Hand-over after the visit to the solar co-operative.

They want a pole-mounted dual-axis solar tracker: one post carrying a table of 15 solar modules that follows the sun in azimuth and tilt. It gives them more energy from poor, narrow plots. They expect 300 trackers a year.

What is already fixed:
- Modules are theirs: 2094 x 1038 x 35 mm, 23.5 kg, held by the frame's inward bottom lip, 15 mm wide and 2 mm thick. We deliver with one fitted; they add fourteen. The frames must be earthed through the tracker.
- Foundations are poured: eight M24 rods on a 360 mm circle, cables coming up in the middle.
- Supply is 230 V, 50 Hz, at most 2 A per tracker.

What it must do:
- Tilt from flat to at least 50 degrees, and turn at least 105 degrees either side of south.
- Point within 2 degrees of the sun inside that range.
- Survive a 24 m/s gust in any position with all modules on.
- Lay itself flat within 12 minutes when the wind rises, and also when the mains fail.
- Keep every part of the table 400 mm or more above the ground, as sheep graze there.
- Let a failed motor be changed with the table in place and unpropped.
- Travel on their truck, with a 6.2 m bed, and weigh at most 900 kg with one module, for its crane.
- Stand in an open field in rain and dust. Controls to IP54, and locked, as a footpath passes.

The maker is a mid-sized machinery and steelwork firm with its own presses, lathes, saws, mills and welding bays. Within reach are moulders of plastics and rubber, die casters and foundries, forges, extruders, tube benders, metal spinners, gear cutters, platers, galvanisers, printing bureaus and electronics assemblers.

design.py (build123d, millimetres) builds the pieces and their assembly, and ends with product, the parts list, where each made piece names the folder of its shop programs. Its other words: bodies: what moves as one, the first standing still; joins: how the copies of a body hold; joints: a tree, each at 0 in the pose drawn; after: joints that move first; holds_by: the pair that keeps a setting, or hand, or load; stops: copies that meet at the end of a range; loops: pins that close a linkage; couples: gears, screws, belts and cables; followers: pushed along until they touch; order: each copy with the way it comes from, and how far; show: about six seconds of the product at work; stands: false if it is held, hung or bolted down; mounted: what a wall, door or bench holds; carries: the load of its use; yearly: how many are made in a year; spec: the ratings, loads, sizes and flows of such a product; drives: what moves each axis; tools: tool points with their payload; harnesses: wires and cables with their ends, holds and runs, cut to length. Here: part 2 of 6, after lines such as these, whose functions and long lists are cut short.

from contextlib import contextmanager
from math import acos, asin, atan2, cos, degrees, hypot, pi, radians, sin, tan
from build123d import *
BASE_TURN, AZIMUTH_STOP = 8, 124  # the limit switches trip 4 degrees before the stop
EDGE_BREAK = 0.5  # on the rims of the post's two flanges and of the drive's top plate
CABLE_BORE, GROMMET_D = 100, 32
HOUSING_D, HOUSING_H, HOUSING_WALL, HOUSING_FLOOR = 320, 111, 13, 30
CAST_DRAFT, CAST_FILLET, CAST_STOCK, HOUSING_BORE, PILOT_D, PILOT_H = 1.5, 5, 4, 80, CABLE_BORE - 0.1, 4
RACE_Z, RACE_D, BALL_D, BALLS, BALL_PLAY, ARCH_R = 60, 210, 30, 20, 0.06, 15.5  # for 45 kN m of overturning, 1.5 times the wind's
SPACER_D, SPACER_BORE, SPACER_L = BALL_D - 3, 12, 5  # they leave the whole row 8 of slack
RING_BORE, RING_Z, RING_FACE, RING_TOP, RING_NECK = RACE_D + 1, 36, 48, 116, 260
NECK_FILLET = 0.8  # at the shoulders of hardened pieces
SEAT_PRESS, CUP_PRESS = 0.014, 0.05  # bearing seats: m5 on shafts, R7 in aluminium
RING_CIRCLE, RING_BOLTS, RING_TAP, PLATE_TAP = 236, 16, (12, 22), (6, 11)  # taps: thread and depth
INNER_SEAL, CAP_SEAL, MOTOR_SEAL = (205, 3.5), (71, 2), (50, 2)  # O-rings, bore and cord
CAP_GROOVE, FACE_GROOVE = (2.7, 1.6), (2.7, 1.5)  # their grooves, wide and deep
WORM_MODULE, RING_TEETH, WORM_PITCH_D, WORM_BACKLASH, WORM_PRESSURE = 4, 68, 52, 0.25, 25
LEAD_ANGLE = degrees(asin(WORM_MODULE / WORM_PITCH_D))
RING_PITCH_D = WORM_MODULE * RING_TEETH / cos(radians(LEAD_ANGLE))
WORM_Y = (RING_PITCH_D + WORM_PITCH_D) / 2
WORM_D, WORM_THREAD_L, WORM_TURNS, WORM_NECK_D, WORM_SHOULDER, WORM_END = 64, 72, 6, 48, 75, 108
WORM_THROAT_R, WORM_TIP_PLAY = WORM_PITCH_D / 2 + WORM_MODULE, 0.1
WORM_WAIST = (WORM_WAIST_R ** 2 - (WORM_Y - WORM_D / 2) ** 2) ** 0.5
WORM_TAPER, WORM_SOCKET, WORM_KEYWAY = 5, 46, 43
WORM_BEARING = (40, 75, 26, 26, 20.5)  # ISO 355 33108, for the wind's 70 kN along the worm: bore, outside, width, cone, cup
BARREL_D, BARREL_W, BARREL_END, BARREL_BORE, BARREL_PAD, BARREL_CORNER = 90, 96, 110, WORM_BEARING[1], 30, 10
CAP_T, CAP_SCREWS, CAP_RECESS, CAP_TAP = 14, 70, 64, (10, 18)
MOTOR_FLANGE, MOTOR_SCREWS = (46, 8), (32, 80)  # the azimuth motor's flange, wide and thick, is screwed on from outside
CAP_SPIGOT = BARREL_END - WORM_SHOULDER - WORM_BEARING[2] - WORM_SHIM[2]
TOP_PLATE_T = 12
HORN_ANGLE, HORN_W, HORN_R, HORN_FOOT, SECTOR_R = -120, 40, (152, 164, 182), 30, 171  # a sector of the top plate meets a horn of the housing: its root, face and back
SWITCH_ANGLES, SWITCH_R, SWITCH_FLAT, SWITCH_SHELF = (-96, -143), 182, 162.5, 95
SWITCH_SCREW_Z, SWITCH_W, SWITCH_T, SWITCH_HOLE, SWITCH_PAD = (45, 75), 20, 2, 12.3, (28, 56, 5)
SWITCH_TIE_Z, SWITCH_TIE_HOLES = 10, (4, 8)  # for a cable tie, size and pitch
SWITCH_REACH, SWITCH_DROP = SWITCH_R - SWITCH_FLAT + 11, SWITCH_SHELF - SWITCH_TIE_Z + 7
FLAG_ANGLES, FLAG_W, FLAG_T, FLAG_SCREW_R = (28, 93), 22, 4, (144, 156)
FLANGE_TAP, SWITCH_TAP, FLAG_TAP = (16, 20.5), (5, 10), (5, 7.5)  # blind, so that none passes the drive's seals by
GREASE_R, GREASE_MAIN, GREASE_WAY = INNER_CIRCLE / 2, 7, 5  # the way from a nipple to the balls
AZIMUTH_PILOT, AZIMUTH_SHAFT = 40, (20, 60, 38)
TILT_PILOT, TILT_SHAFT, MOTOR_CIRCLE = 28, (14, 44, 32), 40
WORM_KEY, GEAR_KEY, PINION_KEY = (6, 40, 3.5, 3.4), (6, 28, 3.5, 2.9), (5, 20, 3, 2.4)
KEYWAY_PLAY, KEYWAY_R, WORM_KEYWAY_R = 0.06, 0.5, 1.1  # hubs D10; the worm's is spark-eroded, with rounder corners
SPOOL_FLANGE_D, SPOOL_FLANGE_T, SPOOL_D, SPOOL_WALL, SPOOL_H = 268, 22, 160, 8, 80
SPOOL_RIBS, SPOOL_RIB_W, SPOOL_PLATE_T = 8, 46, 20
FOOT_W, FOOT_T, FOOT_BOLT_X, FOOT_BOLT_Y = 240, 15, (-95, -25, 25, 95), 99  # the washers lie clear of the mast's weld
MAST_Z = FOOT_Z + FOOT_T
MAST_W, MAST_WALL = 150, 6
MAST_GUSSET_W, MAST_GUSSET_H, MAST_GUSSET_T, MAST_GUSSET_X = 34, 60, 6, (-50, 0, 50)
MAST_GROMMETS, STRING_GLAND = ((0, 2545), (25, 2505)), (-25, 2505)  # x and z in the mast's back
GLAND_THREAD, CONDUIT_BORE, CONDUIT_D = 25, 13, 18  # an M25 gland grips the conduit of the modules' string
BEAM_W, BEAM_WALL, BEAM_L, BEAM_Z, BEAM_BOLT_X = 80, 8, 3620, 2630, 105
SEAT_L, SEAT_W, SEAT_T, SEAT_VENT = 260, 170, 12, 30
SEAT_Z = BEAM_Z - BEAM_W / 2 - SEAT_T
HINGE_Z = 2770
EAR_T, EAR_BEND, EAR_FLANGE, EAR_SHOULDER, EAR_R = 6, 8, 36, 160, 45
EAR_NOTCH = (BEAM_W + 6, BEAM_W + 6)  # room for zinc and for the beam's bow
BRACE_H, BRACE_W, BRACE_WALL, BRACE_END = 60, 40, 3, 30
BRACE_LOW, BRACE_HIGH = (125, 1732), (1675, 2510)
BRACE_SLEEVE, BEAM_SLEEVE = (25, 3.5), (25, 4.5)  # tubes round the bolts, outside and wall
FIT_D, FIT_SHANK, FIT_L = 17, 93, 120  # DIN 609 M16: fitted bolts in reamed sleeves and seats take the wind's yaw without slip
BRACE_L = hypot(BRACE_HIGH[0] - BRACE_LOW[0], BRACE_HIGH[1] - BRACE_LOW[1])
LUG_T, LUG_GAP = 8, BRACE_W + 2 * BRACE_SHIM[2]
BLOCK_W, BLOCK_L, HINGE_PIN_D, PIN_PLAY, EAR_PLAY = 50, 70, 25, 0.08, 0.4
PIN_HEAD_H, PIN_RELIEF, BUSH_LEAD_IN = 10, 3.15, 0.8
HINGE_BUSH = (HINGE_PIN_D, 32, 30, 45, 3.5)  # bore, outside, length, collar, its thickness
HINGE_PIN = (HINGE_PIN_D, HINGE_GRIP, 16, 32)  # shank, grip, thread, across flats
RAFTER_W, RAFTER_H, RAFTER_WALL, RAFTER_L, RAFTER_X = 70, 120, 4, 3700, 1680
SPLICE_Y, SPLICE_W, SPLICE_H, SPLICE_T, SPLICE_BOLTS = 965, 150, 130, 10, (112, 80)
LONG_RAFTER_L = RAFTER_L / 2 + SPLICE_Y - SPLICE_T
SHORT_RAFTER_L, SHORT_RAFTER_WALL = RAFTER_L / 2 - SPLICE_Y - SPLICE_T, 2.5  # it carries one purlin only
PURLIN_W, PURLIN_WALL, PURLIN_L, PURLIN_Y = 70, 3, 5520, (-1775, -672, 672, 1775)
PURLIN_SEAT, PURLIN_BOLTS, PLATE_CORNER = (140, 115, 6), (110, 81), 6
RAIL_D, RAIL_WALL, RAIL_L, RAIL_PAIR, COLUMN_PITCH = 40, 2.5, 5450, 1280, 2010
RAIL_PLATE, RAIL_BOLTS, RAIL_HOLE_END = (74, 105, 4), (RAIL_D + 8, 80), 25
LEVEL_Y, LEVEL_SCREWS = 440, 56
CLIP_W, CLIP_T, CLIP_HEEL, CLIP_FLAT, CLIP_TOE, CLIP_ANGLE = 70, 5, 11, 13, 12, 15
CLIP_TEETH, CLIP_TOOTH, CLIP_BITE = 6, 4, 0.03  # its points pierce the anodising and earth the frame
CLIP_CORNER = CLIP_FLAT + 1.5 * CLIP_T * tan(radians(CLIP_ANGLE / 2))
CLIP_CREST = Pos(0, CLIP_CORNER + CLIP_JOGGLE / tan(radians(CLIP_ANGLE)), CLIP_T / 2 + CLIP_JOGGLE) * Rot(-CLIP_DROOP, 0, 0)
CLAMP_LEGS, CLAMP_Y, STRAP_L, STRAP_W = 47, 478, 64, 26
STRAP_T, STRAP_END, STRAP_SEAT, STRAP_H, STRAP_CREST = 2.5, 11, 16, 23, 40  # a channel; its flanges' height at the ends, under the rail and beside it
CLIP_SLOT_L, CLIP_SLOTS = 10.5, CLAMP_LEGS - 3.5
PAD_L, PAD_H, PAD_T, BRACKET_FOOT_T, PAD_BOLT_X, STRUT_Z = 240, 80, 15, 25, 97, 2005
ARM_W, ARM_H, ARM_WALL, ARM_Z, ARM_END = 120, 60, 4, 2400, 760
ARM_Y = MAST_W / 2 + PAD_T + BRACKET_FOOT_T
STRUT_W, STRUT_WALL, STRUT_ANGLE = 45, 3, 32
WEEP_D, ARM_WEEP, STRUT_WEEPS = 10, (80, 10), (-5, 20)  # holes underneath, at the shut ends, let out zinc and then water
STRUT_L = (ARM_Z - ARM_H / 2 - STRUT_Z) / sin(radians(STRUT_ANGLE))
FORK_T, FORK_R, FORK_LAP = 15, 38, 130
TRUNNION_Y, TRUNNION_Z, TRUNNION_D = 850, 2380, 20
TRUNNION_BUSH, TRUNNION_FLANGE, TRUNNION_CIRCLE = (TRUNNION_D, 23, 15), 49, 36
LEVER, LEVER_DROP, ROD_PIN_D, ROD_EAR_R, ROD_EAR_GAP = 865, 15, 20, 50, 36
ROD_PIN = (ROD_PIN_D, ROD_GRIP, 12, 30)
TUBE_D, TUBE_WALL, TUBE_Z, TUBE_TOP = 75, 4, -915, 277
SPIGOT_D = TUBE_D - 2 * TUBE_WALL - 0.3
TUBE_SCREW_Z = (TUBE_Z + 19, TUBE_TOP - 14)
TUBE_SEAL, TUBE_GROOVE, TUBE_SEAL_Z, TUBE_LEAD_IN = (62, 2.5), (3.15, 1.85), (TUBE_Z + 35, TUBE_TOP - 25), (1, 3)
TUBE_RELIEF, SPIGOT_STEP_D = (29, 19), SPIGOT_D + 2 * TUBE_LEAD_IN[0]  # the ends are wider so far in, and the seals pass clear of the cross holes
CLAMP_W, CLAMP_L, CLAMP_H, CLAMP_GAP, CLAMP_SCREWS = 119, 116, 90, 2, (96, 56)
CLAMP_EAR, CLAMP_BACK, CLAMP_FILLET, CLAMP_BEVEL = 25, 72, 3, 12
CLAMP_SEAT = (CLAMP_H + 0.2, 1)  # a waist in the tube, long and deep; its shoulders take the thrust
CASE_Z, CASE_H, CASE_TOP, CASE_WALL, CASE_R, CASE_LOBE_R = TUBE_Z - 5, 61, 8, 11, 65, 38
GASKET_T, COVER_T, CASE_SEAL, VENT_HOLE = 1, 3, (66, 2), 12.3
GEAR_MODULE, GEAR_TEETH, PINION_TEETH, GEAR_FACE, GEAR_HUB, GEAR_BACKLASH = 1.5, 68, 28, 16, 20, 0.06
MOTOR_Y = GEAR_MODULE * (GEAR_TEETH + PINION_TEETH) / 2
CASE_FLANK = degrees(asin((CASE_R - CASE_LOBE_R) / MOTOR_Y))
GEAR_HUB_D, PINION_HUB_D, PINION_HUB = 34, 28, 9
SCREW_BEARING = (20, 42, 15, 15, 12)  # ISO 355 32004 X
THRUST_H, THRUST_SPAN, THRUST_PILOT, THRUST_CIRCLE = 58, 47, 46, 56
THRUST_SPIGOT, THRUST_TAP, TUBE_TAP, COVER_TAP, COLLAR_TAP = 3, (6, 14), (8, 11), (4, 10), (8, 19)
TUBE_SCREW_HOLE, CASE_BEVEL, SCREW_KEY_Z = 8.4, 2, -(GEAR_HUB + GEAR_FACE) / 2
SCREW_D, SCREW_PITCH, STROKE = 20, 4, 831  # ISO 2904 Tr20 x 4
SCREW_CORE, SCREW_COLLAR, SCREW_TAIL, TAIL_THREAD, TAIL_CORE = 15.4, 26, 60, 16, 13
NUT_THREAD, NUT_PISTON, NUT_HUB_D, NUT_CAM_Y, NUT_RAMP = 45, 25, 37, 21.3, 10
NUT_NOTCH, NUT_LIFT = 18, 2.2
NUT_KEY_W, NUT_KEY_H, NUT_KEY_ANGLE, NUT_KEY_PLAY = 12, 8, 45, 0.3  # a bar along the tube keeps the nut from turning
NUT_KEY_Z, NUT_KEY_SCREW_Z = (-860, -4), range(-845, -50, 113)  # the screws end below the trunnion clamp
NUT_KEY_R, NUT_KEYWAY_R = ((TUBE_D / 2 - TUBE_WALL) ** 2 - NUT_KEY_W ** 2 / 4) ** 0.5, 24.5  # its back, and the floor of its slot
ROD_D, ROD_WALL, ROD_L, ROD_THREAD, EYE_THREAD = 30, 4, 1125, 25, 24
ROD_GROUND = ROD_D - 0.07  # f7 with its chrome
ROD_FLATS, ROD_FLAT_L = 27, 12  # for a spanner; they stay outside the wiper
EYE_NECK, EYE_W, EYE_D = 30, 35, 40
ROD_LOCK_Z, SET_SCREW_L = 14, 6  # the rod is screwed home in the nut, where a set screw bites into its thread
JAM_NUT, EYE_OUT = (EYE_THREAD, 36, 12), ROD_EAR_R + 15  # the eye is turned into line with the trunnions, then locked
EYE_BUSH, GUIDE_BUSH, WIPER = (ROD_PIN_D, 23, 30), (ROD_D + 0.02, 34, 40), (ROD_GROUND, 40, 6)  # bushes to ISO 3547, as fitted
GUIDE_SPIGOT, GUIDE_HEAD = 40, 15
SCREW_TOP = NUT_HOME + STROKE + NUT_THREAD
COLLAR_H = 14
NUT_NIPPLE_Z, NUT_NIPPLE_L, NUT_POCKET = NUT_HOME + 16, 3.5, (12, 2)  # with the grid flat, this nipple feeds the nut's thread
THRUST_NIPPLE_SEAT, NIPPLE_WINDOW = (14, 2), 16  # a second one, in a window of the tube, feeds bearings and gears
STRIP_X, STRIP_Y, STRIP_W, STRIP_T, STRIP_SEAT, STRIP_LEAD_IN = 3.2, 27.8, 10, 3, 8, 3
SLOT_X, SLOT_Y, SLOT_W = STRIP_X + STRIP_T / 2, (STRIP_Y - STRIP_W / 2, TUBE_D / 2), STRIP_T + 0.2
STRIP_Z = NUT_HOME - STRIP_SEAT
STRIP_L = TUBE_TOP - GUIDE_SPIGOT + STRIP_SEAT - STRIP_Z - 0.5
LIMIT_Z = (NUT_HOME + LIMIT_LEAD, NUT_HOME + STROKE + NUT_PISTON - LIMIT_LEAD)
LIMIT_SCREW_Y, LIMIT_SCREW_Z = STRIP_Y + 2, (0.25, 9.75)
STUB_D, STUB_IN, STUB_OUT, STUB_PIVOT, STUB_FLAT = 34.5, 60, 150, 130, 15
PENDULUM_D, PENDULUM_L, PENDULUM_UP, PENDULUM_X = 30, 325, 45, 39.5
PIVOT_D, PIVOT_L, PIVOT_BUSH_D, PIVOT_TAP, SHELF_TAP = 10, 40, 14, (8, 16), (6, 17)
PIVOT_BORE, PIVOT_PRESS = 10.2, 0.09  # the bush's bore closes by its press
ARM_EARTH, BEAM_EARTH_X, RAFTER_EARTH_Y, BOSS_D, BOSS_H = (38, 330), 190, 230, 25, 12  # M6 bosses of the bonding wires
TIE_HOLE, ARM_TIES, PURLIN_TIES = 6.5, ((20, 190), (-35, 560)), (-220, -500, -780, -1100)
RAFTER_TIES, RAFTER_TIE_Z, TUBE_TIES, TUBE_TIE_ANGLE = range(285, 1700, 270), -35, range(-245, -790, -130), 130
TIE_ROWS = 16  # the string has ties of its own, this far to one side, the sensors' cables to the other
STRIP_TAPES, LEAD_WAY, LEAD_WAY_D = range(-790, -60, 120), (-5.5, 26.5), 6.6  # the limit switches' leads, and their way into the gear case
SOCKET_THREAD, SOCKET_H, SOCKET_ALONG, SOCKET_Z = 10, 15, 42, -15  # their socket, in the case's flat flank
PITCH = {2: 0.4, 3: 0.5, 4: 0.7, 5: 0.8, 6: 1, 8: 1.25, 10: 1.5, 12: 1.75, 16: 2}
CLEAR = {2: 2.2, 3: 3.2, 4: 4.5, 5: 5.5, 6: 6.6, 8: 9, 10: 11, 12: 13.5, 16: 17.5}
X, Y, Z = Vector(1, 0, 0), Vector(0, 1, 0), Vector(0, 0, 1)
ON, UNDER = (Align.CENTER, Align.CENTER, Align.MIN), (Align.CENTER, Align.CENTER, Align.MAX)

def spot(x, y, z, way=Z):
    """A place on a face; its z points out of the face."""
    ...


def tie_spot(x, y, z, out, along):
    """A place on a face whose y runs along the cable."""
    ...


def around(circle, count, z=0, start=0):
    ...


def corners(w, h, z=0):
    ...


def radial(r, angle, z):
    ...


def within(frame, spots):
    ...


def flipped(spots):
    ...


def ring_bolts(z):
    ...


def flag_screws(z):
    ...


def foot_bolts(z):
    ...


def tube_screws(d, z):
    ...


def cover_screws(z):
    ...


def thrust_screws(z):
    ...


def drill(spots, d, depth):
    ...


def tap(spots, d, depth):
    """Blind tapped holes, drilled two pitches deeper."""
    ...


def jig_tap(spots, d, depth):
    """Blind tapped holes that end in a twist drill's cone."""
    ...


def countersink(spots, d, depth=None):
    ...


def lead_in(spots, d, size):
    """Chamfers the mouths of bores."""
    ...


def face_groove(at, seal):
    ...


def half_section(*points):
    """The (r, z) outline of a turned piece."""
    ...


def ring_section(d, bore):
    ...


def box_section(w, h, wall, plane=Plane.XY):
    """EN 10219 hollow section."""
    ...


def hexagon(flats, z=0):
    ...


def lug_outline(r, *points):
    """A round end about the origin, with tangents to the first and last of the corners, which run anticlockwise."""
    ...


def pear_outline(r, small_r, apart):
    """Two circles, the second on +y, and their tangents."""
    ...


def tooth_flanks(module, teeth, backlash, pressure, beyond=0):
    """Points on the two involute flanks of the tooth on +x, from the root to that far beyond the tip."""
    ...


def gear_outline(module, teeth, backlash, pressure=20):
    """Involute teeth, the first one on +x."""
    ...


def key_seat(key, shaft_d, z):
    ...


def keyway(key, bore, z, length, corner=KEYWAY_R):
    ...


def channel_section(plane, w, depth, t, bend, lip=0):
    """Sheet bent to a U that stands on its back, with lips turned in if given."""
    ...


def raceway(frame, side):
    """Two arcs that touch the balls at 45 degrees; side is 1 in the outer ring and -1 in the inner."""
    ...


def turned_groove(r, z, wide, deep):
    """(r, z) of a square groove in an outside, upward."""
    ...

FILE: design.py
def make_ball_spacer():
    """A ring that seats on a ball at each end, drafted from its middle."""
    r, bore_r, half, draft = SPACER_D / 2, SPACER_BORE / 2, SPACER_L / 2, 0.05
    with BuildPart() as p:
        revolve(half_section((bore_r + draft, -half), (r - draft, -half), (r, 0), (r - draft, half), (bore_r + draft, half), (bore_r, 0)), Axis.Z)
    return p.part


def ring_bore():
    """(r, z) upward, with a lead-in for the seal at each end."""
    r, high = RING_BORE / 2, RING_TOP - RING_Z
    return [(r + 1, 0), (r, 3), (r, high - 3), (r + 1, high)]


def make_gear_ring():
    """Outer race, with right-hand helical teeth at the worm's lead angle."""
    twist = degrees(RING_FACE * tan(radians(LEAD_ANGLE)) / RING_PITCH_D)
    teeth, high = gear_outline(RING_PITCH_D / RING_TEETH, RING_TEETH, WORM_BACKLASH, WORM_PRESSURE), RING_TOP - RING_Z
    with BuildPart() as p:
        loft([Rot(0, 0, -twist) * teeth, Pos(0, 0, RING_FACE) * Rot(0, 0, twist) * teeth], ruled=True)
        with Locations((0, 0, RING_FACE)):
            Cylinder(RING_NECK / 2, high - RING_FACE, align=ON)
        fillet(p.edges().filter_by(lambda e: e.length > RING_NECK).sort_by(Axis.Z)[0], NECK_FILLET)
        revolve(half_section((0, 0), *ring_bore(), (0, high)), Axis.Z, mode=Mode.SUBTRACT)
        raceway(Pos(0, 0, RACE_Z - RING_Z), 1)
        jig_tap(ring_bolts(high), *RING_TAP)
        jig_tap(around(RING_CIRCLE, 2, high), *PLATE_TAP)
    return p.part


def worm_end(seat_r):
    """(r, z) from the waist to the upper end."""
    neck_r, tip_r, half = WORM_NECK_D / 2, WORM_BEARING[0] / 2 - 0.5, WORM_THREAD_L / 2
    return [(WORM_D / 2, WORM_WAIST), (WORM_D / 2, half - WORM_TAPER), (neck_r, half), (neck_r, WORM_SHOULDER), (seat_r, WORM_SHOULDER),
            (seat_r, WORM_END - 2 * (seat_r - tip_r)), (tip_r, WORM_END)]


def worm_gap():
    """The groove's section: a tooth of the ring without backlash, its tip rounded."""
    up, down = tooth_flanks(RING_PITCH_D / RING_TEETH, RING_TEETH, 0, WORM_PRESSURE, WORM_TIP_PLAY)
    with BuildSketch(Plane.XZ) as tooth:
        with BuildLine():
            flank = Spline(*up)
            TangentArc(up[-1], down[-1], tangent=flank % 1)
            Spline(*down[::-1])
            Line(down[0], up[0])
        make_face()
    return tooth.sketch


def worm_groove(start):
    """What a tooth of the ring sweeps out in one turn of the worm, while the ring turns with it."""
    gap = worm_gap()
    with BuildPart(mode=Mode.PRIVATE) as groove:
        loft([Rot(0, 0, a) * Pos(WORM_Y, 0) * Rot(0, 180 + a / RING_TEETH, 0) * gap for a in range(start, start + 361, 15)])
    return groove.part


def make_worm():
    """An hourglass with one right-hand start: it wraps the ring, and bears along the whole depth of five teeth."""
    side = [*worm_end((WORM_BEARING[0] + SEAT_PRESS) / 2), (0, WORM_END)]
    with BuildPart() as p:
        with BuildSketch(Plane.YZ):
            with BuildLine():
                Polyline(*side, *[(r, -z) for r, z in side[::-1]])
                ThreePointArc((WORM_D / 2, -WORM_WAIST), (WORM_THROAT_R, 0), side[0])
            make_face()
        revolve(axis=Axis.Z)
        fillet([e for e in p.edges().filter_by(GeomType.CIRCLE) if e.radius < WORM_NECK_D / 2 - 1 and abs(e.arc_center.Z) < WORM_SHOULDER + 1], NECK_FILLET)
        for start in range(-180 * WORM_TURNS, 180 * WORM_TURNS, 360):
            add(worm_groove(start), mode=Mode.SUBTRACT)
        drill([spot(0, 0, -WORM_END, -Z)], AZIMUTH_SHAFT[0], WORM_SOCKET)
        keyway(WORM_KEY, AZIMUTH_SHAFT[0], -WORM_END, WORM_KEYWAY, WORM_KEYWAY_R)
    return p.part


def worm_cap():
    """A plate whose spigot bears on the cup and carries an O-ring."""
    r = WORM_BEARING[1] / 2 - 0.03
    with BuildSketch() as plate:
        RectangleRounded(BARREL_W, BARREL_W, BARREL_CORNER)
    extrude(plate.sketch, CAP_T)
    revolve(half_section((CAP_RECESS / 2, -CAP_SPIGOT), (r - 0.5, -CAP_SPIGOT), (r, 1 - CAP_SPIGOT), *turned_groove(r, -CAP_SPIGOT / 2, *CAP_GROOVE),
                         (r, 0), (CAP_RECESS / 2, 0)), Axis.Z)
    drill(corners(CAP_SCREWS, CAP_SCREWS, CAP_T), CLEAR[10], CAP_T)


def make_end_cap():
    with BuildPart() as p:
        worm_cap()
    return p.part


def make_motor_adapter():
    """It stays on, and holds the worm's bearing, when the motor is taken off."""
    with BuildPart() as p:
        worm_cap()
        drill([Pos(0, 0, CAP_T)], AZIMUTH_PILOT, CAP_T)
        drill(corners(*MOTOR_SCREWS, CAP_T), 6, CAP_T)
        face_groove(Pos(0, 0, CAP_T), MOTOR_SEAL)
    return p.part


def make_top_plate():
    """Each end of its sector lies flat on a flank of the horn at the end of the travel."""
    flank = HORN_W / 2 - (RING_TOP - RACE_Z) * tan(radians(CAST_DRAFT))
    with BuildPart() as p:
        with BuildSketch():
            Circle(SECTOR_R)
            for side in (-1, 1):
                split(bisect_by=Plane(Rot(0, 0, HORN_ANGLE + side * AZIMUTH_STOP) * spot(0, side * flank, 0, side * Y)))
            Circle(HOUSING_D / 2)
            Circle(CABLE_BORE / 2, mode=Mode.SUBTRACT)
        extrude(amount=TOP_PLATE_T)
        chamfer([edge for face in p.faces().filter_by(Axis.Z) for edge in face.outer_wire().edges()], EDGE_BREAK)
        drill(ring_bolts(TOP_PLATE_T), CLEAR[12], TOP_PLATE_T)
        countersink(around(RING_CIRCLE, 2, TOP_PLATE_T), 6)
        jig_tap(flag_screws(TOP_PLATE_T), *FLAG_TAP)
    return p.part


def make_switch_bracket():
    t = SWITCH_T
    with BuildPart() as p:
        with BuildSketch(Plane.XZ) as side:
            Polygon((0, 0), (0, -SWITCH_DROP), (t, -SWITCH_DROP), (t, -t), (SWITCH_REACH, -t), (SWITCH_REACH, 0), align=None)
            fillet(side.vertices().sort_by_distance((t, -t, 0))[0], t)
            fillet(side.vertices().sort_by_distance((0, 0, 0))[0], 2 * t)
        extrude(amount=SWITCH_W / 2, both=True)
        drill([Pos(SWITCH_R - SWITCH_FLAT, 0, 0)], SWITCH_HOLE, t)
        drill([spot(t, 0, z - SWITCH_SHELF, X) for z in SWITCH_SCREW_Z], CLEAR[5], t)
        drill([spot(t, side * SWITCH_TIE_HOLES[1] / 2, SWITCH_TIE_Z - SWITCH_SHELF, X) for side in (-1, 1)], SWITCH_TIE_HOLES[0], t)
    return p.part


def make_limit_flag():
    root = FLAG_SCREW_R[0] - 8 - SWITCH_R
    with BuildPart() as p:
        with BuildSketch():
            with Locations((root, 0)):
                RectangleRounded(8 - root, FLAG_W, 3, align=(Align.MIN, Align.CENTER))
        extrude(amount=FLAG_T)
        drill([Pos(r - SWITCH_R, 0, FLAG_T) for r in FLAG_SCREW_R], CLEAR[5], FLAG_T)
    return p.part


# ---------------------------------------------------------------- Spool, mast and crossbeam
def make_spool_flange():
    with BuildPart() as p:
        extrude(ring_section(SPOOL_FLANGE_D, CABLE_BORE), SPOOL_FLANGE_T)
        drill(ring_bolts(SPOOL_FLANGE_T), CLEAR[12], SPOOL_FLANGE_T)
    return p.part


def make_spool_tube():
    with BuildPart() as p:
        extrude(ring_section(SPOOL_D, SPOOL_D - 2 * SPOOL_WALL), SPOOL_H)
    return p.part


def make_spool_rib():
    with BuildPart() as p:
        with BuildSketch():
            Polygon((10, 0), (SPOOL_RIB_W, 0), (SPOOL_RIB_W, SPOOL_H), (10, SPOOL_H), (0, SPOOL_H - 10), (0, 10), align=None)
        extrude(amount=MAST_GUSSET_T)
    return p.part


def foot_outline():
    with BuildSketch() as outline:
        RectangleRounded(FOOT_W, FOOT_W, 20)
        Circle(CABLE_BORE / 2, mode=Mode.SUBTRACT)
    return outline.sketch


def make_spool_plate():
    with BuildPart() as p:
        extrude(foot_outline(), SPOOL_PLATE_T)
        drill(foot_bolts(SPOOL_PLATE_T), 16, SPOOL_PLATE_T)
    return p.part


def make_mast_foot():
    with BuildPart() as p:
        extrude(foot_outline(), FOOT_T)
        drill(foot_bolts(FOOT_T), CLEAR[16], FOOT_T)
    return p.part


def mast_back(*holes):
    return [spot(x, MAST_W / 2, z - MAST_Z, Y) for x, z in holes]


def make_mast():
    with BuildPart() as p:
        extrude(box_section(MAST_W, MAST_W, MAST_WALL), SEAT_Z - MAST_Z)
        drill(mast_back(*MAST_GROMMETS), GROMMET_D, MAST_WALL)
        drill(mast_back(STRING_GLAND), GLAND_THREAD, MAST_WALL)
    return p.part


def make_mast_gusset():
    with BuildPart() as p:
        with BuildSketch():
            Polygon((8, 0), (MAST_GUSSET_W, 0), (MAST_GUSSET_W, 6), (5, MAST_GUSSET_H), (0, MAST_GUSSET_H), (0, 8), align=None)
        extrude(amount=MAST_GUSSET_T)
    return p.part


def make_foot_lug():
    back, floor = MAST_W / 2 - BRACE_LOW[0], MAST_Z - BRACE_LOW[1]
    with BuildPart() as p:
        extrude(lug_outline(28, (back, 35), (back, floor + 8), (back + 8, floor), (back + 35, floor)), LUG_T)
        Hole(CLEAR[16] / 2)
    return p.part


def make_brace_lug():
    rise = SEAT_Z - BRACE_HIGH[1]
    with BuildPart() as p:
        extrude(lug_outline(35, (65, rise), (-35, rise)), LUG_T)
        Hole(CLEAR[16] / 2)
    return p.part


def make_hinge_seat():
    with BuildPart() as p:
        with BuildSketch() as outline:
            Rectangle(SEAT_L, SEAT_W)
            chamfer(outline.vertices(), 45)
        extrude(amount=SEAT_T)
        drill(around(2 * BEAM_BOLT_X, 2, SEAT_T), FIT_D, SEAT_T)
        Hole(SEAT_VENT / 2)  # for galvanising; the mast's is plugged afterwards
    return p.part


def make_hinge_ear():
    """A channel that straddles the crossbeam; its web rises to the pin, which is the origin."""
    foot = SEAT_Z + SEAT_T - HINGE_Z
    shoulder, web = foot + EAR_SHOULDER, MAST_W / 2 - EAR_T - EAR_BEND
    with BuildPart() as p:
        extrude(channel_section(Plane.XZ.offset(-shoulder), MAST_W, EAR_FLANGE, EAR_T, EAR_BEND), EAR_SHOULDER)
        extrude(lug_outline(EAR_R, (-web, shoulder), (web, shoulder)), EAR_T)
        with BuildSketch(Plane.YZ):  # the flanges slope up to the web
            bend = EAR_T + EAR_BEND
            Polygon((shoulder, bend), (shoulder, EAR_FLANGE), (shoulder + bend - EAR_FLANGE, EAR_FLANGE), align=None)
        extrude(amount=MAST_W / 2, both=True, mode=Mode.SUBTRACT)
        with Locations((0, foot, 0)):
            Box(EAR_NOTCH[0], 2 * EAR_NOTCH[1], EAR_T, align=ON, mode=Mode.SUBTRACT)
        Hole((HINGE_PIN_D + EAR_PLAY) / 2)
    return p.part


def make_crossbeam():
    with BuildPart() as p:
        extrude(box_section(BEAM_W, BEAM_W, BEAM_WALL, Plane.YZ), BEAM_L / 2, both=True)
        drill(beam_bolts(), BEAM_SLEEVE[0], BEAM_W)
    return p.part


def beam_bolts():
    return [Pos(k * RAFTER_X + side * BEAM_BOLT_X, 0, BEAM_W / 2) for k in (-1, 0, 1) for side in (-1, 1)]


def make_brace():
    with BuildPart() as p:
        extrude(box_section(BRACE_H, BRACE_W, BRACE_WALL, Plane.YZ), round(BRACE_L / 2) + BRACE_END, both=True)
        drill(around(BRACE_L, 2, BRACE_W / 2), BRACE_SLEEVE[0], BRACE_W)
    return p.part


def crush_sleeve(d, wall, length):
    """Welded through a hollow section and ground flush, it takes the bolt's squeeze."""
    extrude(ring_section(d, d - 2 * wall), -length)


def make_beam_sleeve():
    with BuildPart() as p:
        crush_sleeve(*BEAM_SLEEVE, BEAM_W)
        Hole(FIT_D / 2)
    return p.part


def make_brace_sleeve():
    with BuildPart() as p:
        crush_sleeve(*BRACE_SLEEVE, BRACE_W)
    return p.part


def make_earth_boss():
    with BuildPart() as p:
        extrude(ring_section(BOSS_D, 6), BOSS_H)
    return p.part


def bracket_plate(t):
    with BuildSketch() as outline:
        RectangleRounded(PAD_L, PAD_H, 8)
    extrude(outline.sketch, t)
    drill(around(2 * PAD_BOLT_X, 2, t), CLEAR[16], t)


def make_bracket_pad():
    with BuildPart() as p:
        bracket_plate(PAD_T)
    return p.part


def make_bracket_foot():
    """Thicker than the mast's pads, as it spans from bolt to bolt."""
    with BuildPart() as p:
        bracket_plate(BRACKET_FOOT_T)
    return p.part


def arm_weeps():
    return [spot(side * ARM_WEEP[0] / 2, ARM_H / 2, ARM_WEEP[1], Y) for side in (-1, 1)]


def strut_weeps():
    """One in the lowest corner, one under the arm, whose floor roofs the strut."""
    return [spot(0, STRUT_W / 2, end + beyond, Y) for end, beyond in zip((0, round(STRUT_L)), STRUT_WEEPS)]


def arm_ties():
    return [tie_spot(x, -ARM_H / 2, y - ARM_Y, -Y, Z) for x, y in ARM_TIES]


def make_bracket_arm():
    with BuildPart() as p:
        extrude(box_section(ARM_W, ARM_H, ARM_WALL), ARM_END - ARM_Y)
        drill(arm_weeps(), WEEP_D, ARM_WALL)
        drill(arm_ties(), TIE_HOLE, ARM_WALL)
    return p.part


def make_bracket_strut():
    with BuildPart() as p:
        extrude(box_section(STRUT_W, STRUT_W, STRUT_WALL, Plane.XY.offset(-STRUT_W)), STRUT_L + 2 * STRUT_W)
        split(bisect_by=Plane((0, 0, 0), z_dir=Z.rotate(Axis.X, -STRUT_ANGLE)))
        split(bisect_by=Plane((0, 0, STRUT_L), z_dir=Y.rotate(Axis.X, -STRUT_ANGLE)))
        drill(strut_weeps(), WEEP_D, STRUT_WALL)
    return p.part


def make_fork_plate():
    root, middle = ARM_END - FORK_LAP - TRUNNION_Y, ARM_Z - TRUNNION_Z
    top, bottom = middle + ARM_H / 2, middle - ARM_H / 2
    with BuildPart() as p:
        extrude(lug_outline(FORK_R, (root + FORK_LAP, top), (root, top), (root, bottom)), FORK_T)
        Hole(TRUNNION_D / 2)
        drill(trunnion_screws(FORK_T), 6, FORK_T)
    return p.part


def trunnion_screws(z):
    return around(TRUNNION_CIRCLE, 4, z, 45)


def hex_head(flats, high):
    extrude(hexagon(flats), high)
    revolve(half_section((flats / 2, high), (flats, high), (flats, high - flats / 2 * tan(radians(30)))), Axis.Z, mode=Mode.SUBTRACT)


def pin_outline(d, grip, thread):
    """(r, z) from the tip to the head: a thread for washer and locknut, its relief, the plain shank."""
    r, shoulder, end, core = (d - PIN_PLAY) / 2, -grip, -grip - 1.75 * thread, thread / 2 - 0.75 * PITCH[thread]
    return [(core, end), (thread / 2, end + 1.5), (thread / 2, shoulder - PIN_RELIEF), (core, shoulder - PIN_RELIEF), (core, shoulder),
            (r - 0.5, shoulder), (r, shoulder + 1.5), (r, 0)]


def trunnion_outline():
    """(r, z) from the tip: the journal, then the flange that is screwed to the fork."""
    r, flange_r, end = (TRUNNION_D - PIN_PLAY / 2) / 2, TRUNNION_FLANGE / 2, -FORK_T - TRUNNION_BUSH[2]
    return [(r - 1, end), (r, end + 1.5), (r, 0), (flange_r, 0), (flange_r, PIN_HEAD_H - 1), (flange_r - 1, PIN_HEAD_H)]


def headed_pin(outline, flats):
    hex_head(flats, PIN_HEAD_H)
    revolve(half_section((0, outline[0][1]), *outline, (0, 0)), Axis.Z)


def make_hinge_pin():
    with BuildPart() as p:
        headed_pin(pin_outline(*HINGE_PIN[:3]), HINGE_PIN[3])
    return p.part


def make_rod_pin():
    with BuildPart() as p:
        headed_pin(pin_outline(*ROD_PIN[:3]), ROD_PIN[3])
    return p.part


def make_trunnion_pin():
    outline = trunnion_outline()
    with BuildPart() as p:
        revolve(half_section((0, outline[0][1]), *outline, (0, PIN_HEAD_H)), Axis.Z)
        drill(trunnion_screws(PIN_HEAD_H), CLEAR[6], PIN_HEAD_H)
    return p.part


# ---------------------------------------------------------------- Grid
def rafter_tube(length, wall=RAFTER_WALL):
    """From the splice plate along -y."""
    extrude(box_section(RAFTER_W, RAFTER_H, wall, Plane.XZ), length)


def make_outer_rafter():
    with BuildPart() as p:
        rafter_tube(LONG_RAFTER_L)
    return p.part


def level_screws():
    return [spot(RAFTER_W / 2, SPLICE_T - SPLICE_Y - LEVEL_Y + side * LEVEL_SCREWS / 2, 0, X) for side in (-1, 1)]


def rafter_ties():
    """A row for the sensors, then one for the string. The first and the last lie underneath; the others lead along a side, past the rod's ears."""
    along = [SPLICE_T - SPLICE_Y - y for y in RAFTER_TIES]
    return [tie_spot(side * RAFTER_W / 2, y, RAFTER_TIE_Z, side * X, Y) if y in along[1:-1] else tie_spot(side * TIE_ROWS, y, -RAFTER_H / 2, -Z, Y)
            for side in (-1, 1) for y in along]


def make_middle_rafter():
    with BuildPart() as p:
        rafter_tube(LONG_RAFTER_L)
        drill(level_screws(), 4, RAFTER_WALL)
        drill(rafter_ties(), TIE_HOLE, RAFTER_WALL)
    return p.part


def make_short_rafter():
    with BuildPart() as p:
        rafter_tube(SHORT_RAFTER_L, SHORT_RAFTER_WALL)
    return p.part


def make_splice_plate():
    with BuildPart() as p:
        with BuildSketch():
            RectangleRounded(SPLICE_W, SPLICE_H, 6)
            RectangleRounded(RAFTER_W - 20, RAFTER_H - 20, 8, mode=Mode.SUBTRACT)  # lets the zinc through
        extrude(amount=SPLICE_T)
        drill(corners(*SPLICE_BOLTS, SPLICE_T), CLEAR[12], SPLICE_T)
    return p.part


def block_ends():
    return [spot(0, 0, side * BLOCK_L / 2, side * Z) for side in (1, -1)]


def make_pivot_block():
    with BuildPart() as p:
        with BuildSketch():
            Rectangle(BLOCK_W, BLOCK_W)
        extrude(amount=BLOCK_L / 2, both=True)
        Hole(HINGE_BUSH[1] / 2)
        lead_in(block_ends(), HINGE_BUSH[1], BUSH_LEAD_IN)
    return p.part


def make_rod_ear():
    rise = LEVER_DROP + BLOCK_W / 2
    with BuildPart() as p:
        extrude(lug_outline(ROD_EAR_R, (115, rise - 8), (115, rise), (-115, rise), (-115, rise - 8)), LUG_T)
        Hole((ROD_PIN_D + EAR_PLAY) / 2)
    return p.part


def clamp_plate(size, bolts, thread):
    with BuildSketch() as outline:
        RectangleRounded(size[0], size[1], PLATE_CORNER)
    extrude(outline.sketch, size[2])
    drill(corners(*bolts, size[2]), CLEAR[thread], size[2])


def make_purlin_seat():
    with BuildPart() as p:
        clamp_plate(PURLIN_SEAT, PURLIN_BOLTS, 10)
    return p.part


def make_rail_plate():
    with BuildPart() as p:
        clamp_plate(RAIL_PLATE, RAIL_BOLTS, 8)
    return p.part


def purlin_ties():
    """A row for the string, then a shorter one for the anemometer."""
    return [tie_spot(x, side * TIE_ROWS, -PURLIN_W / 2, -Z, X) for side, row in ((-1, PURLIN_TIES), (1, PURLIN_TIES[:2])) for x in row]


def make_purlin():
    with BuildPart() as p:
        extrude(box_section(PURLIN_W, PURLIN_W, PURLIN_WALL, Plane.YZ), PURLIN_L / 2, both=True)
        drill(purlin_ties(), TIE_HOLE, PURLIN_WALL)
    return p.part


def make_rail():
    with BuildPart() as p:
        extrude(ring_section(RAIL_D, RAIL_D - 2 * RAIL_WALL), RAIL_L / 2, both=True)
        # It hangs in the zinc by this hole, which also takes the anemometer's bolt
        drill([radial(RAIL_D / 2, 90, RAIL_L / 2 - RAIL_HOLE_END)], CLEAR[6], RAIL_D)
    return p.part


def clip_teeth(tip):
    """(x, y) along the toe's toothed edge."""
    return [(CLIP_W * (k / CLIP_TEETH - 1) / 2, tip - CLIP_TOOTH * (1 - k % 2)) for k in range(2 * CLIP_TEETH + 1)]


def make_module_clip():
    """The heel lies on the rail; the toe is joggled up over the frame's lip, and its teeth slant down into it."""
    with BuildPart() as p:
        with BuildSketch(Plane.YZ):
            with BuildLine():
                toe = [(CLIP_CREST * Pos(0, y)).position for y in (0, CLIP_TOE + 1)]
                FilletPolyline((-CLIP_HEEL, CLIP_T / 2), (CLIP_CORNER, CLIP_T / 2), *[(at.Y, at.Z) for at in toe], radius=1.5 * CLIP_T)
            trace(line_width=CLIP_T)
        extrude(amount=CLIP_W / 2, both=True)
        with BuildSketch(Plane(CLIP_CREST)):
            Polygon(*clip_teeth(CLIP_TOE), (CLIP_W / 2, 2 * CLIP_TOE), (-CLIP_W / 2, 2 * CLIP_TOE), align=None)
        extrude(amount=CLIP_T, both=True, mode=Mode.SUBTRACT)
        with BuildSketch():  # the slots clear the U-bolt's bends
            with GridLocations(CLIP_SLOTS, 0, 2, 1):
                SlotOverall(CLIP_SLOT_L, CLEAR[6])
        extrude(amount=CLIP_T, mode=Mode.SUBTRACT)
    return p.part


def strap_edge():
    """(x, z) along a flange's edge; the middle corner is rounded to the rail."""
    notch = STRAP_SEAT + RAIL_D / 2 * (1 - 2 ** 0.5)
    half = [(STRAP_L / 2, STRAP_END), (STRAP_CREST / 2, STRAP_H), (STRAP_H - notch, STRAP_H)]
    return [*half, (0, notch), *[(-x, z) for x, z in half[::-1]]]


def make_clamp_strap():
    """A saddle: the nuts bear on the channel's web, and both flanges cradle the rail."""
    with BuildPart() as p:
        extrude(channel_section(Plane.YZ, STRAP_W, STRAP_H, STRAP_T, STRAP_T), STRAP_L / 2, both=True)
        with BuildSketch(Plane.XZ) as side:
            Polygon((-STRAP_L / 2, 0), (STRAP_L / 2, 0), *strap_edge(), align=None)
            fillet(side.vertices().filter_by(lambda v: abs(v.X) < 1), RAIL_D / 2)
        extrude(amount=STRAP_W, both=True, mode=Mode.INTERSECT)
        drill(around(CLAMP_LEGS, 2, STRAP_T), CLEAR[6], STRAP_T)
    return p.part


# ---------------------------------------------------------------- Actuator
def tube_bore():
    """(r, z) upward; at each end, the mouth and the step behind the cross holes have a lead-in of 18 degrees for the seal, to ISO 3601-2."""
    r, length, (wide, long) = TUBE_D / 2 - TUBE_WALL, TUBE_TOP - TUBE_Z, TUBE_LEAD_IN
    low, high = TUBE_RELIEF[0], length - TUBE_RELIEF[1]
    return [(r + 2 * wide, 0), (r + wide, long), (r + wide, low), (r, low + long),
            (r, high - long), (r + wide, high), (r + wide, length - long), (r + 2 * wide, length)]

def spigot_step(shoulder, length, side):
    """(r, z) from the shoulder of what fills the tube's wider end, upward (1) or downward (-1)."""
    return [(SPIGOT_STEP_D / 2, shoulder), (SPIGOT_STEP_D / 2, shoulder + side * (length - 2)), (SPIGOT_D / 2, shoulder + side * length)]


def tube_waist():
    return turned_groove(TUBE_D / 2, -TUBE_Z, *CLAMP_SEAT)


def grease_spot(d, z):
    return [radial(d / 2, 0, z)]


def key_screws(r, angle=NUT_KEY_ANGLE, zero=0):
    return [radial(r, angle, z - zero) for z in NUT_KEY_SCREW_Z]


def make_nut_key():
    with BuildPart() as p:
        with BuildSketch():
            Rectangle(NUT_KEY_H, NUT_KEY_W)
        extrude(amount=NUT_KEY_Z[1] - NUT_KEY_Z[0])
        drill(key_screws(NUT_KEY_H / 2, 0, NUT_KEY_Z[0]), 5, NUT_KEY_H)
    return p.part


def make_actuator_tube():
    with BuildPart() as p:
        revolve(half_section((TUBE_D / 2, 0), *tube_waist(), (TUBE_D / 2, TUBE_TOP - TUBE_Z), *tube_bore()[::-1]), Axis.Z)
        drill([at for z in TUBE_SCREW_Z for at in tube_screws(TUBE_D, z - TUBE_Z)], TUBE_SCREW_HOLE, 2 * TUBE_WALL)
        drill(grease_spot(TUBE_D, TUBE_SCREW_Z[0] - TUBE_Z), NIPPLE_WINDOW, 2 * TUBE_WALL)
        drill(grease_spot(TUBE_D, NUT_NIPPLE_Z - TUBE_Z), 8, 2 * TUBE_WALL)
        countersink(key_screws(TUBE_D / 2, zero=TUBE_Z), 5, 2 * TUBE_WALL)
    return p.part


def clamp_screws(side):
    return [spot(CLAMP_EAR, side * CLAMP_SCREWS[0] / 2, end * CLAMP_SCREWS[1] / 2, X) for end in (-1, 1)]


def make_trunnion_clamp():
    """One of two like halves: two screws pass through it, and two come from the other."""
    back = CLAMP_W / 2
    side = [(back, CLAMP_BACK / 2), (CLAMP_EAR, CLAMP_BACK / 2), (CLAMP_EAR, CLAMP_L / 2), (CLAMP_GAP / 2, CLAMP_L / 2)]
    with BuildPart() as p:
        with BuildSketch() as outline:
            Polygon(*[(x, -y) for x, y in side[::-1]], *side, align=None)
            fillet([v for v in outline.vertices() if (v.X, abs(v.Y)) == side[1]], CLAMP_FILLET)
            chamfer(outline.vertices().group_by(Axis.X)[-1], CLAMP_BEVEL)
            Circle(TUBE_D / 2 - CLAMP_SEAT[1], mode=Mode.SUBTRACT)
        extrude(amount=CLAMP_H / 2, both=True)
        drill([spot(back, 0, 0, X)], TRUNNION_BUSH[1], TRUNNION_BUSH[2])
        lead_in([spot(back, 0, 0, X)], TRUNNION_BUSH[1], BUSH_LEAD_IN)
        drill(clamp_screws(1), CLEAR[10], CLAMP_EAR)
        drill(clamp_screws(-1), 10, CLAMP_EAR)
    return p.part


def strip_slot(z, flare=0):
    """A seat for the switch strip, or the lead-in of its mouth."""
    with BuildSketch(Plane.XY.offset(z)) as slot:
        with Locations((SLOT_X, sum(SLOT_Y) / 2)):
            SlotCenterToCenter(SLOT_Y[1] - SLOT_Y[0], SLOT_W + 2 * flare, rotation=90)
    extrude(slot.sketch, flare or STRIP_SEAT, taper=45 if flare else 0, mode=Mode.SUBTRACT)


def make_thrust_housing():
    r, seat_r, wide, collar = SPIGOT_D / 2, (SCREW_BEARING[1] - CUP_PRESS) / 2, SCREW_BEARING[2], TUBE_Z - CASE_Z
    pilot_r, foot = THRUST_PILOT / 2 - 0.03, -THRUST_SPIGOT
    with BuildPart() as p:
        revolve(half_section((seat_r + 0.5, foot), (pilot_r - 0.5, foot), (pilot_r, foot + 0.5), (pilot_r, 0), (TUBE_D / 2, 0), (TUBE_D / 2, collar),
                             *spigot_step(collar, TUBE_RELIEF[0], 1), *turned_groove(r, TUBE_SEAL_Z[0] - CASE_Z, *TUBE_GROOVE), (r, THRUST_H - 2), (r - 1, THRUST_H),
                             (seat_r + 0.5, THRUST_H), (seat_r, THRUST_H - 1), (seat_r, THRUST_SPAN - wide), (seat_r - 3, THRUST_SPAN - wide),
                             (seat_r - 3, wide), (seat_r, wide), (seat_r, foot + 1)), Axis.Z)
        tap(tube_screws(SPIGOT_STEP_D, TUBE_SCREW_Z[0] - CASE_Z), *TUBE_TAP)
        tap(flipped(thrust_screws(0)), *THRUST_TAP)
        strip_slot(THRUST_H - STRIP_SEAT)
        drill([Pos(*LEAD_WAY, THRUST_H)], LEAD_WAY_D, THRUST_H)
        for d, depth in (THRUST_NIPPLE_SEAT, (8, r)):
            drill(grease_spot(SPIGOT_STEP_D, TUBE_SCREW_Z[0] - CASE_Z), d, depth)
    return p.part


def make_guide_cap():
    r, bush_r, wiper_r, floor = SPIGOT_D / 2, GUIDE_BUSH[1] / 2, WIPER[1] / 2, GUIDE_HEAD - WIPER[2]
    with BuildPart() as p:
        revolve(half_section((bush_r + 0.5, -GUIDE_SPIGOT), (r - 1, -GUIDE_SPIGOT), (r, 2 - GUIDE_SPIGOT),
                             *turned_groove(r, TUBE_SEAL_Z[1] - TUBE_TOP, *TUBE_GROOVE), *spigot_step(0, TUBE_RELIEF[1], -1)[::-1],
                             (TUBE_D / 2, 0), (TUBE_D / 2, GUIDE_HEAD - 3),
                             (TUBE_D / 2 - 3, GUIDE_HEAD), (wiper_r + 0.5, GUIDE_HEAD), (wiper_r, GUIDE_HEAD - 1), (wiper_r, floor),
                             (ROD_D / 2 + 0.5, floor), (ROD_D / 2 + 0.5, 0), (bush_r, 0), (bush_r, 1 - GUIDE_SPIGOT)), Axis.Z)
        tap(tube_screws(SPIGOT_STEP_D, TUBE_SCREW_Z[1] - TUBE_TOP), *TUBE_TAP)
        strip_slot(-GUIDE_SPIGOT)
        strip_slot(-GUIDE_SPIGOT, STRIP_LEAD_IN)
    return p.part


def make_lead_screw():
    r, seat_r, top, step = SCREW_D / 2, (SCREW_BEARING[0] + SEAT_PRESS) / 2, SCREW_TOP - CASE_Z, 1 - GEAR_HUB - GEAR_FACE
    gear_r, collar_r, core_r, tail_r, relief_r = SCREW_BEARING[0] / 2 - 0.01, SCREW_COLLAR / 2, SCREW_CORE / 2, TAIL_THREAD / 2, TAIL_CORE / 2
    with BuildPart() as p:
        revolve(half_section((0, -SCREW_TAIL), (relief_r, -SCREW_TAIL), (tail_r, 1.5 - SCREW_TAIL), (tail_r, step - 4), (relief_r, step - 3),
                             (relief_r, step - 1), (relief_r + 1, step), (gear_r - 0.5, step), (gear_r, step + 1), (gear_r, -2), (seat_r, -1),
                             (seat_r, THRUST_SPAN), (collar_r, THRUST_SPAN), (collar_r, THRUST_SPAN + 5), (core_r + 1, THRUST_SPAN + 5),
                             (core_r, THRUST_SPAN + 6), (core_r, THRUST_H), (r, THRUST_H + 1), (r, top - 1), (r - 2.5, top), (0, top)), Axis.Z)
        key_seat(GEAR_KEY, SCREW_BEARING[0], SCREW_KEY_Z)
        tap([Pos(0, 0, top)], *COLLAR_TAP)
    return p.part


def rod_lock(d, z):
    """On the side away from the limit switches."""
    return [radial(d / 2, 270, z)]


def make_drive_nut():
    """Runs as a piston in the tube, along its key; the ramps in its notch trip the limit switches."""
    r, hub_r, rod_r, top, foot = SPIGOT_D / 2, NUT_HUB_D / 2, ROD_D / 2, NUT_THREAD + ROD_THREAD, NUT_CAM_Y - NUT_LIFT
    with BuildPart() as p:
        revolve(half_section((SCREW_D / 2, 0), (r - 1, 0), (r, 1), (r, NUT_PISTON - 1), (r - 1, NUT_PISTON), (hub_r, NUT_PISTON), (hub_r, top), (rod_r, top),
                             (rod_r, NUT_THREAD + PIN_RELIEF), (rod_r + 0.2, NUT_THREAD + PIN_RELIEF), (rod_r + 0.2, NUT_THREAD), (SCREW_D / 2, NUT_THREAD)), Axis.Z)
        with BuildSketch(Plane.YZ):
            Polygon((foot, 0), (r, 0), (r, NUT_PISTON), (foot, NUT_PISTON), (NUT_CAM_Y, NUT_PISTON - NUT_RAMP), (NUT_CAM_Y, NUT_RAMP), align=None)
        extrude(amount=NUT_NOTCH / 2, both=True, mode=Mode.SUBTRACT)
        with Locations(radial(NUT_KEYWAY_R, NUT_KEY_ANGLE, NUT_PISTON / 2)):
            Box(NUT_KEY_W + NUT_KEY_PLAY, NUT_PISTON, r, align=ON, mode=Mode.SUBTRACT)
        drill(rod_lock(NUT_HUB_D, NUT_THREAD + ROD_LOCK_Z), 5, hub_r)
        for d, depth in (NUT_POCKET, (GREASE_WAY, r)):
            drill(grease_spot(SPIGOT_D, NUT_PISTON / 2), d, depth)
    return p.part


def make_stop_collar():
    """Steadies the screw's tip in the rod, and stops the nut."""
    with BuildPart() as p:
        extrude(ring_section(ROD_D - 2 * ROD_WALL - 0.4, 8.2), COLLAR_H)
        chamfer(p.edges().group_by(Axis.Z)[-1].sort_by(SortBy.LENGTH)[-1], 1)
    return p.part


def make_push_rod():
    bore, plain = ROD_D - 2 * ROD_WALL, ROD_THREAD + 3
    with BuildPart() as p:
        extrude(ring_section(ROD_D, bore), plain)
        extrude(Pos(0, 0, plain) * ring_section(ROD_GROUND, bore), ROD_L - plain)
        drill([Pos(0, 0, ROD_L)], EYE_THREAD, ROD_THREAD + 4)
        with Locations(*[radial(ROD_FLATS / 2, a, ROD_L) for a in (0, 180)]):
            Box(ROD_D, 2 * ROD_FLAT_L, ROD_WALL, align=ON, mode=Mode.SUBTRACT)
    return p.part


def make_rod_eye():
    r, end = EYE_THREAD / 2, -EYE_OUT - ROD_THREAD
    with BuildPart() as p:
        with BuildSketch(Plane.YZ):
            Circle(EYE_D / 2)
            Rectangle(EYE_D, EYE_NECK, align=(Align.CENTER, Align.MAX))
            Circle(EYE_BUSH[1] / 2, mode=Mode.SUBTRACT)
        extrude(amount=EYE_W / 2, both=True)
        revolve(half_section((0, end), (r - 1.2, end), (r, end + 1.2), (r, -EYE_NECK - 3), (r - 1.2, -EYE_NECK - 3), (r - 1.2, -EYE_NECK), (0, -EYE_NECK)), Axis.Z)
        lead_in([spot(EYE_W / 2, 0, 0, X)], EYE_BUSH[1], BUSH_LEAD_IN)
    return p.part


def strip_screws():
    return [spot(STRIP_T / 2, LIMIT_SCREW_Y - STRIP_Y, z + dz - STRIP_Z, X) for z in LIMIT_Z for dz in LIMIT_SCREW_Z]


def make_switch_strip():
    with BuildPart() as p:
        with BuildSketch():
            Rectangle(STRIP_T, STRIP_W)
        extrude(amount=STRIP_L)
        drill(strip_screws(), 2, STRIP_T)
    return p.part


def socket_spot():
    return Rot(0, 0, 180 - CASE_FLANK) * Pos(0, -SOCKET_ALONG) * radial(CASE_R, 0, SOCKET_Z)


def make_gear_case():
    with BuildPart() as p:
        extrude(pear_outline(CASE_R, CASE_LOBE_R, MOTOR_Y), -CASE_H)
        chamfer(p.edges().group_by(Axis.Z)[-1], CASE_BEVEL)
        extrude(Pos(0, 0, -CASE_TOP) * pear_outline(CASE_R - CASE_WALL, CASE_LOBE_R - CASE_WALL, MOTOR_Y), -CASE_H, mode=Mode.SUBTRACT)
        drill([Pos()], THRUST_PILOT, CASE_TOP)
        drill(thrust_screws(0), CLEAR[6], CASE_TOP)
        drill([Pos(*LEAD_WAY)], LEAD_WAY_D, CASE_TOP)
        drill([socket_spot()], 12, CASE_WALL)
        drill([Pos(0, MOTOR_Y)], TILT_PILOT, CASE_TOP)
        drill(within(Pos(0, MOTOR_Y), around(MOTOR_CIRCLE, 4, 0, 45)), CLEAR[5], CASE_TOP)
        tap(flipped(cover_screws(-CASE_H)), *COVER_TAP)
        face_groove(Pos(), CASE_SEAL)
        face_groove(Pos(0, MOTOR_Y), MOTOR_SEAL)
    return p.part


def make_case_gasket():
    with BuildPart() as p:
        extrude(pear_outline(CASE_R, CASE_LOBE_R, MOTOR_Y), GASKET_T)
        extrude(pear_outline(CASE_R - CASE_WALL, CASE_LOBE_R - CASE_WALL, MOTOR_Y), GASKET_T, mode=Mode.SUBTRACT)
        drill(cover_screws(GASKET_T), CLEAR[4], GASKET_T)
    return p.part


def make_case_cover():
    with BuildPart() as p:
        extrude(pear_outline(CASE_R, CASE_LOBE_R, MOTOR_Y), COVER_T)
        drill(cover_screws(COVER_T), CLEAR[4], COVER_T)
        drill([Pos(0, MOTOR_Y, COVER_T)], VENT_HOLE, COVER_T)
    return p.part


def spur_gear(teeth, turn, hub_d, hub, bore, key):
    extrude(Rot(0, 0, turn) * gear_outline(GEAR_MODULE, teeth, GEAR_BACKLASH), GEAR_FACE)
    Cylinder(hub_d / 2, GEAR_FACE + hub, align=ON)
    fillet(edges().filter_by(lambda e: e.length > 3 * hub_d).sort_by(Axis.Z)[0], NECK_FILLET)
    Hole(bore / 2)
    keyway(key, bore, 0, GEAR_FACE + hub)


def make_screw_gear():
    with BuildPart() as p:
        spur_gear(GEAR_TEETH, 0, GEAR_HUB_D, GEAR_HUB, SCREW_BEARING[0], GEAR_KEY)
    return p.part


def make_motor_pinion():
    with BuildPart() as p:
        spur_gear(PINION_TEETH, 180 / PINION_TEETH, PINION_HUB_D, PINION_HUB, TILT_SHAFT[0], PINION_KEY)
        drill([radial(PINION_HUB_D / 2, 180, GEAR_FACE + PINION_HUB / 2)], 5, 10)
    return p.part


# ---------------------------------------------------------------- Anemometer
def make_rail_stub():
    with BuildPart() as p:
        revolve(half_section((0, -STUB_IN), (STUB_D / 2 - 2, -STUB_IN), (STUB_D / 2, 3 - STUB_IN), (STUB_D / 2, STUB_OUT - 1),
                             (STUB_D / 2 - 1, STUB_OUT), (0, STUB_OUT)), Axis.Z)
        with Locations(radial(STUB_FLAT, 0, STUB_PIVOT)):
            Box(STUB_D, 2 * (STUB_OUT - STUB_PIVOT), 5, align=ON, mode=Mode.SUBTRACT)
        tap([radial(STUB_FLAT, 0, STUB_PIVOT)], *PIVOT_TAP)
        drill([radial(STUB_D / 2, 90, -RAIL_HOLE_END)], CLEAR[6], STUB_D)
    return p.part


def make_pendulum():
    with BuildPart() as p:
        with BuildSketch(Plane.XY.offset(PENDULUM_UP)):
            Circle(PENDULUM_D / 2)
        extrude(amount=-PENDULUM_L)
        drill([radial(PENDULUM_D / 2, 0, 0)], PIVOT_BUSH_D, PENDULUM_D)
        tap([Pos(0, 0, PENDULUM_UP)], *SHELF_TAP)
    return p.part


def make_pendulum_bush():
    r, collar = (PIVOT_BUSH_D + PIVOT_PRESS) / 2, PENDULUM_X - STUB_FLAT - PENDULUM_D / 2
    with BuildPart() as p:
        revolve(half_section((PIVOT_BORE / 2, 0), (9, 0), (9, collar), (r, collar), (r, PIVOT_L - 1.2), (r - 0.4, PIVOT_L - 0.2), (PIVOT_BORE / 2, PIVOT_L - 0.2)), Axis.Z)
    return p.part
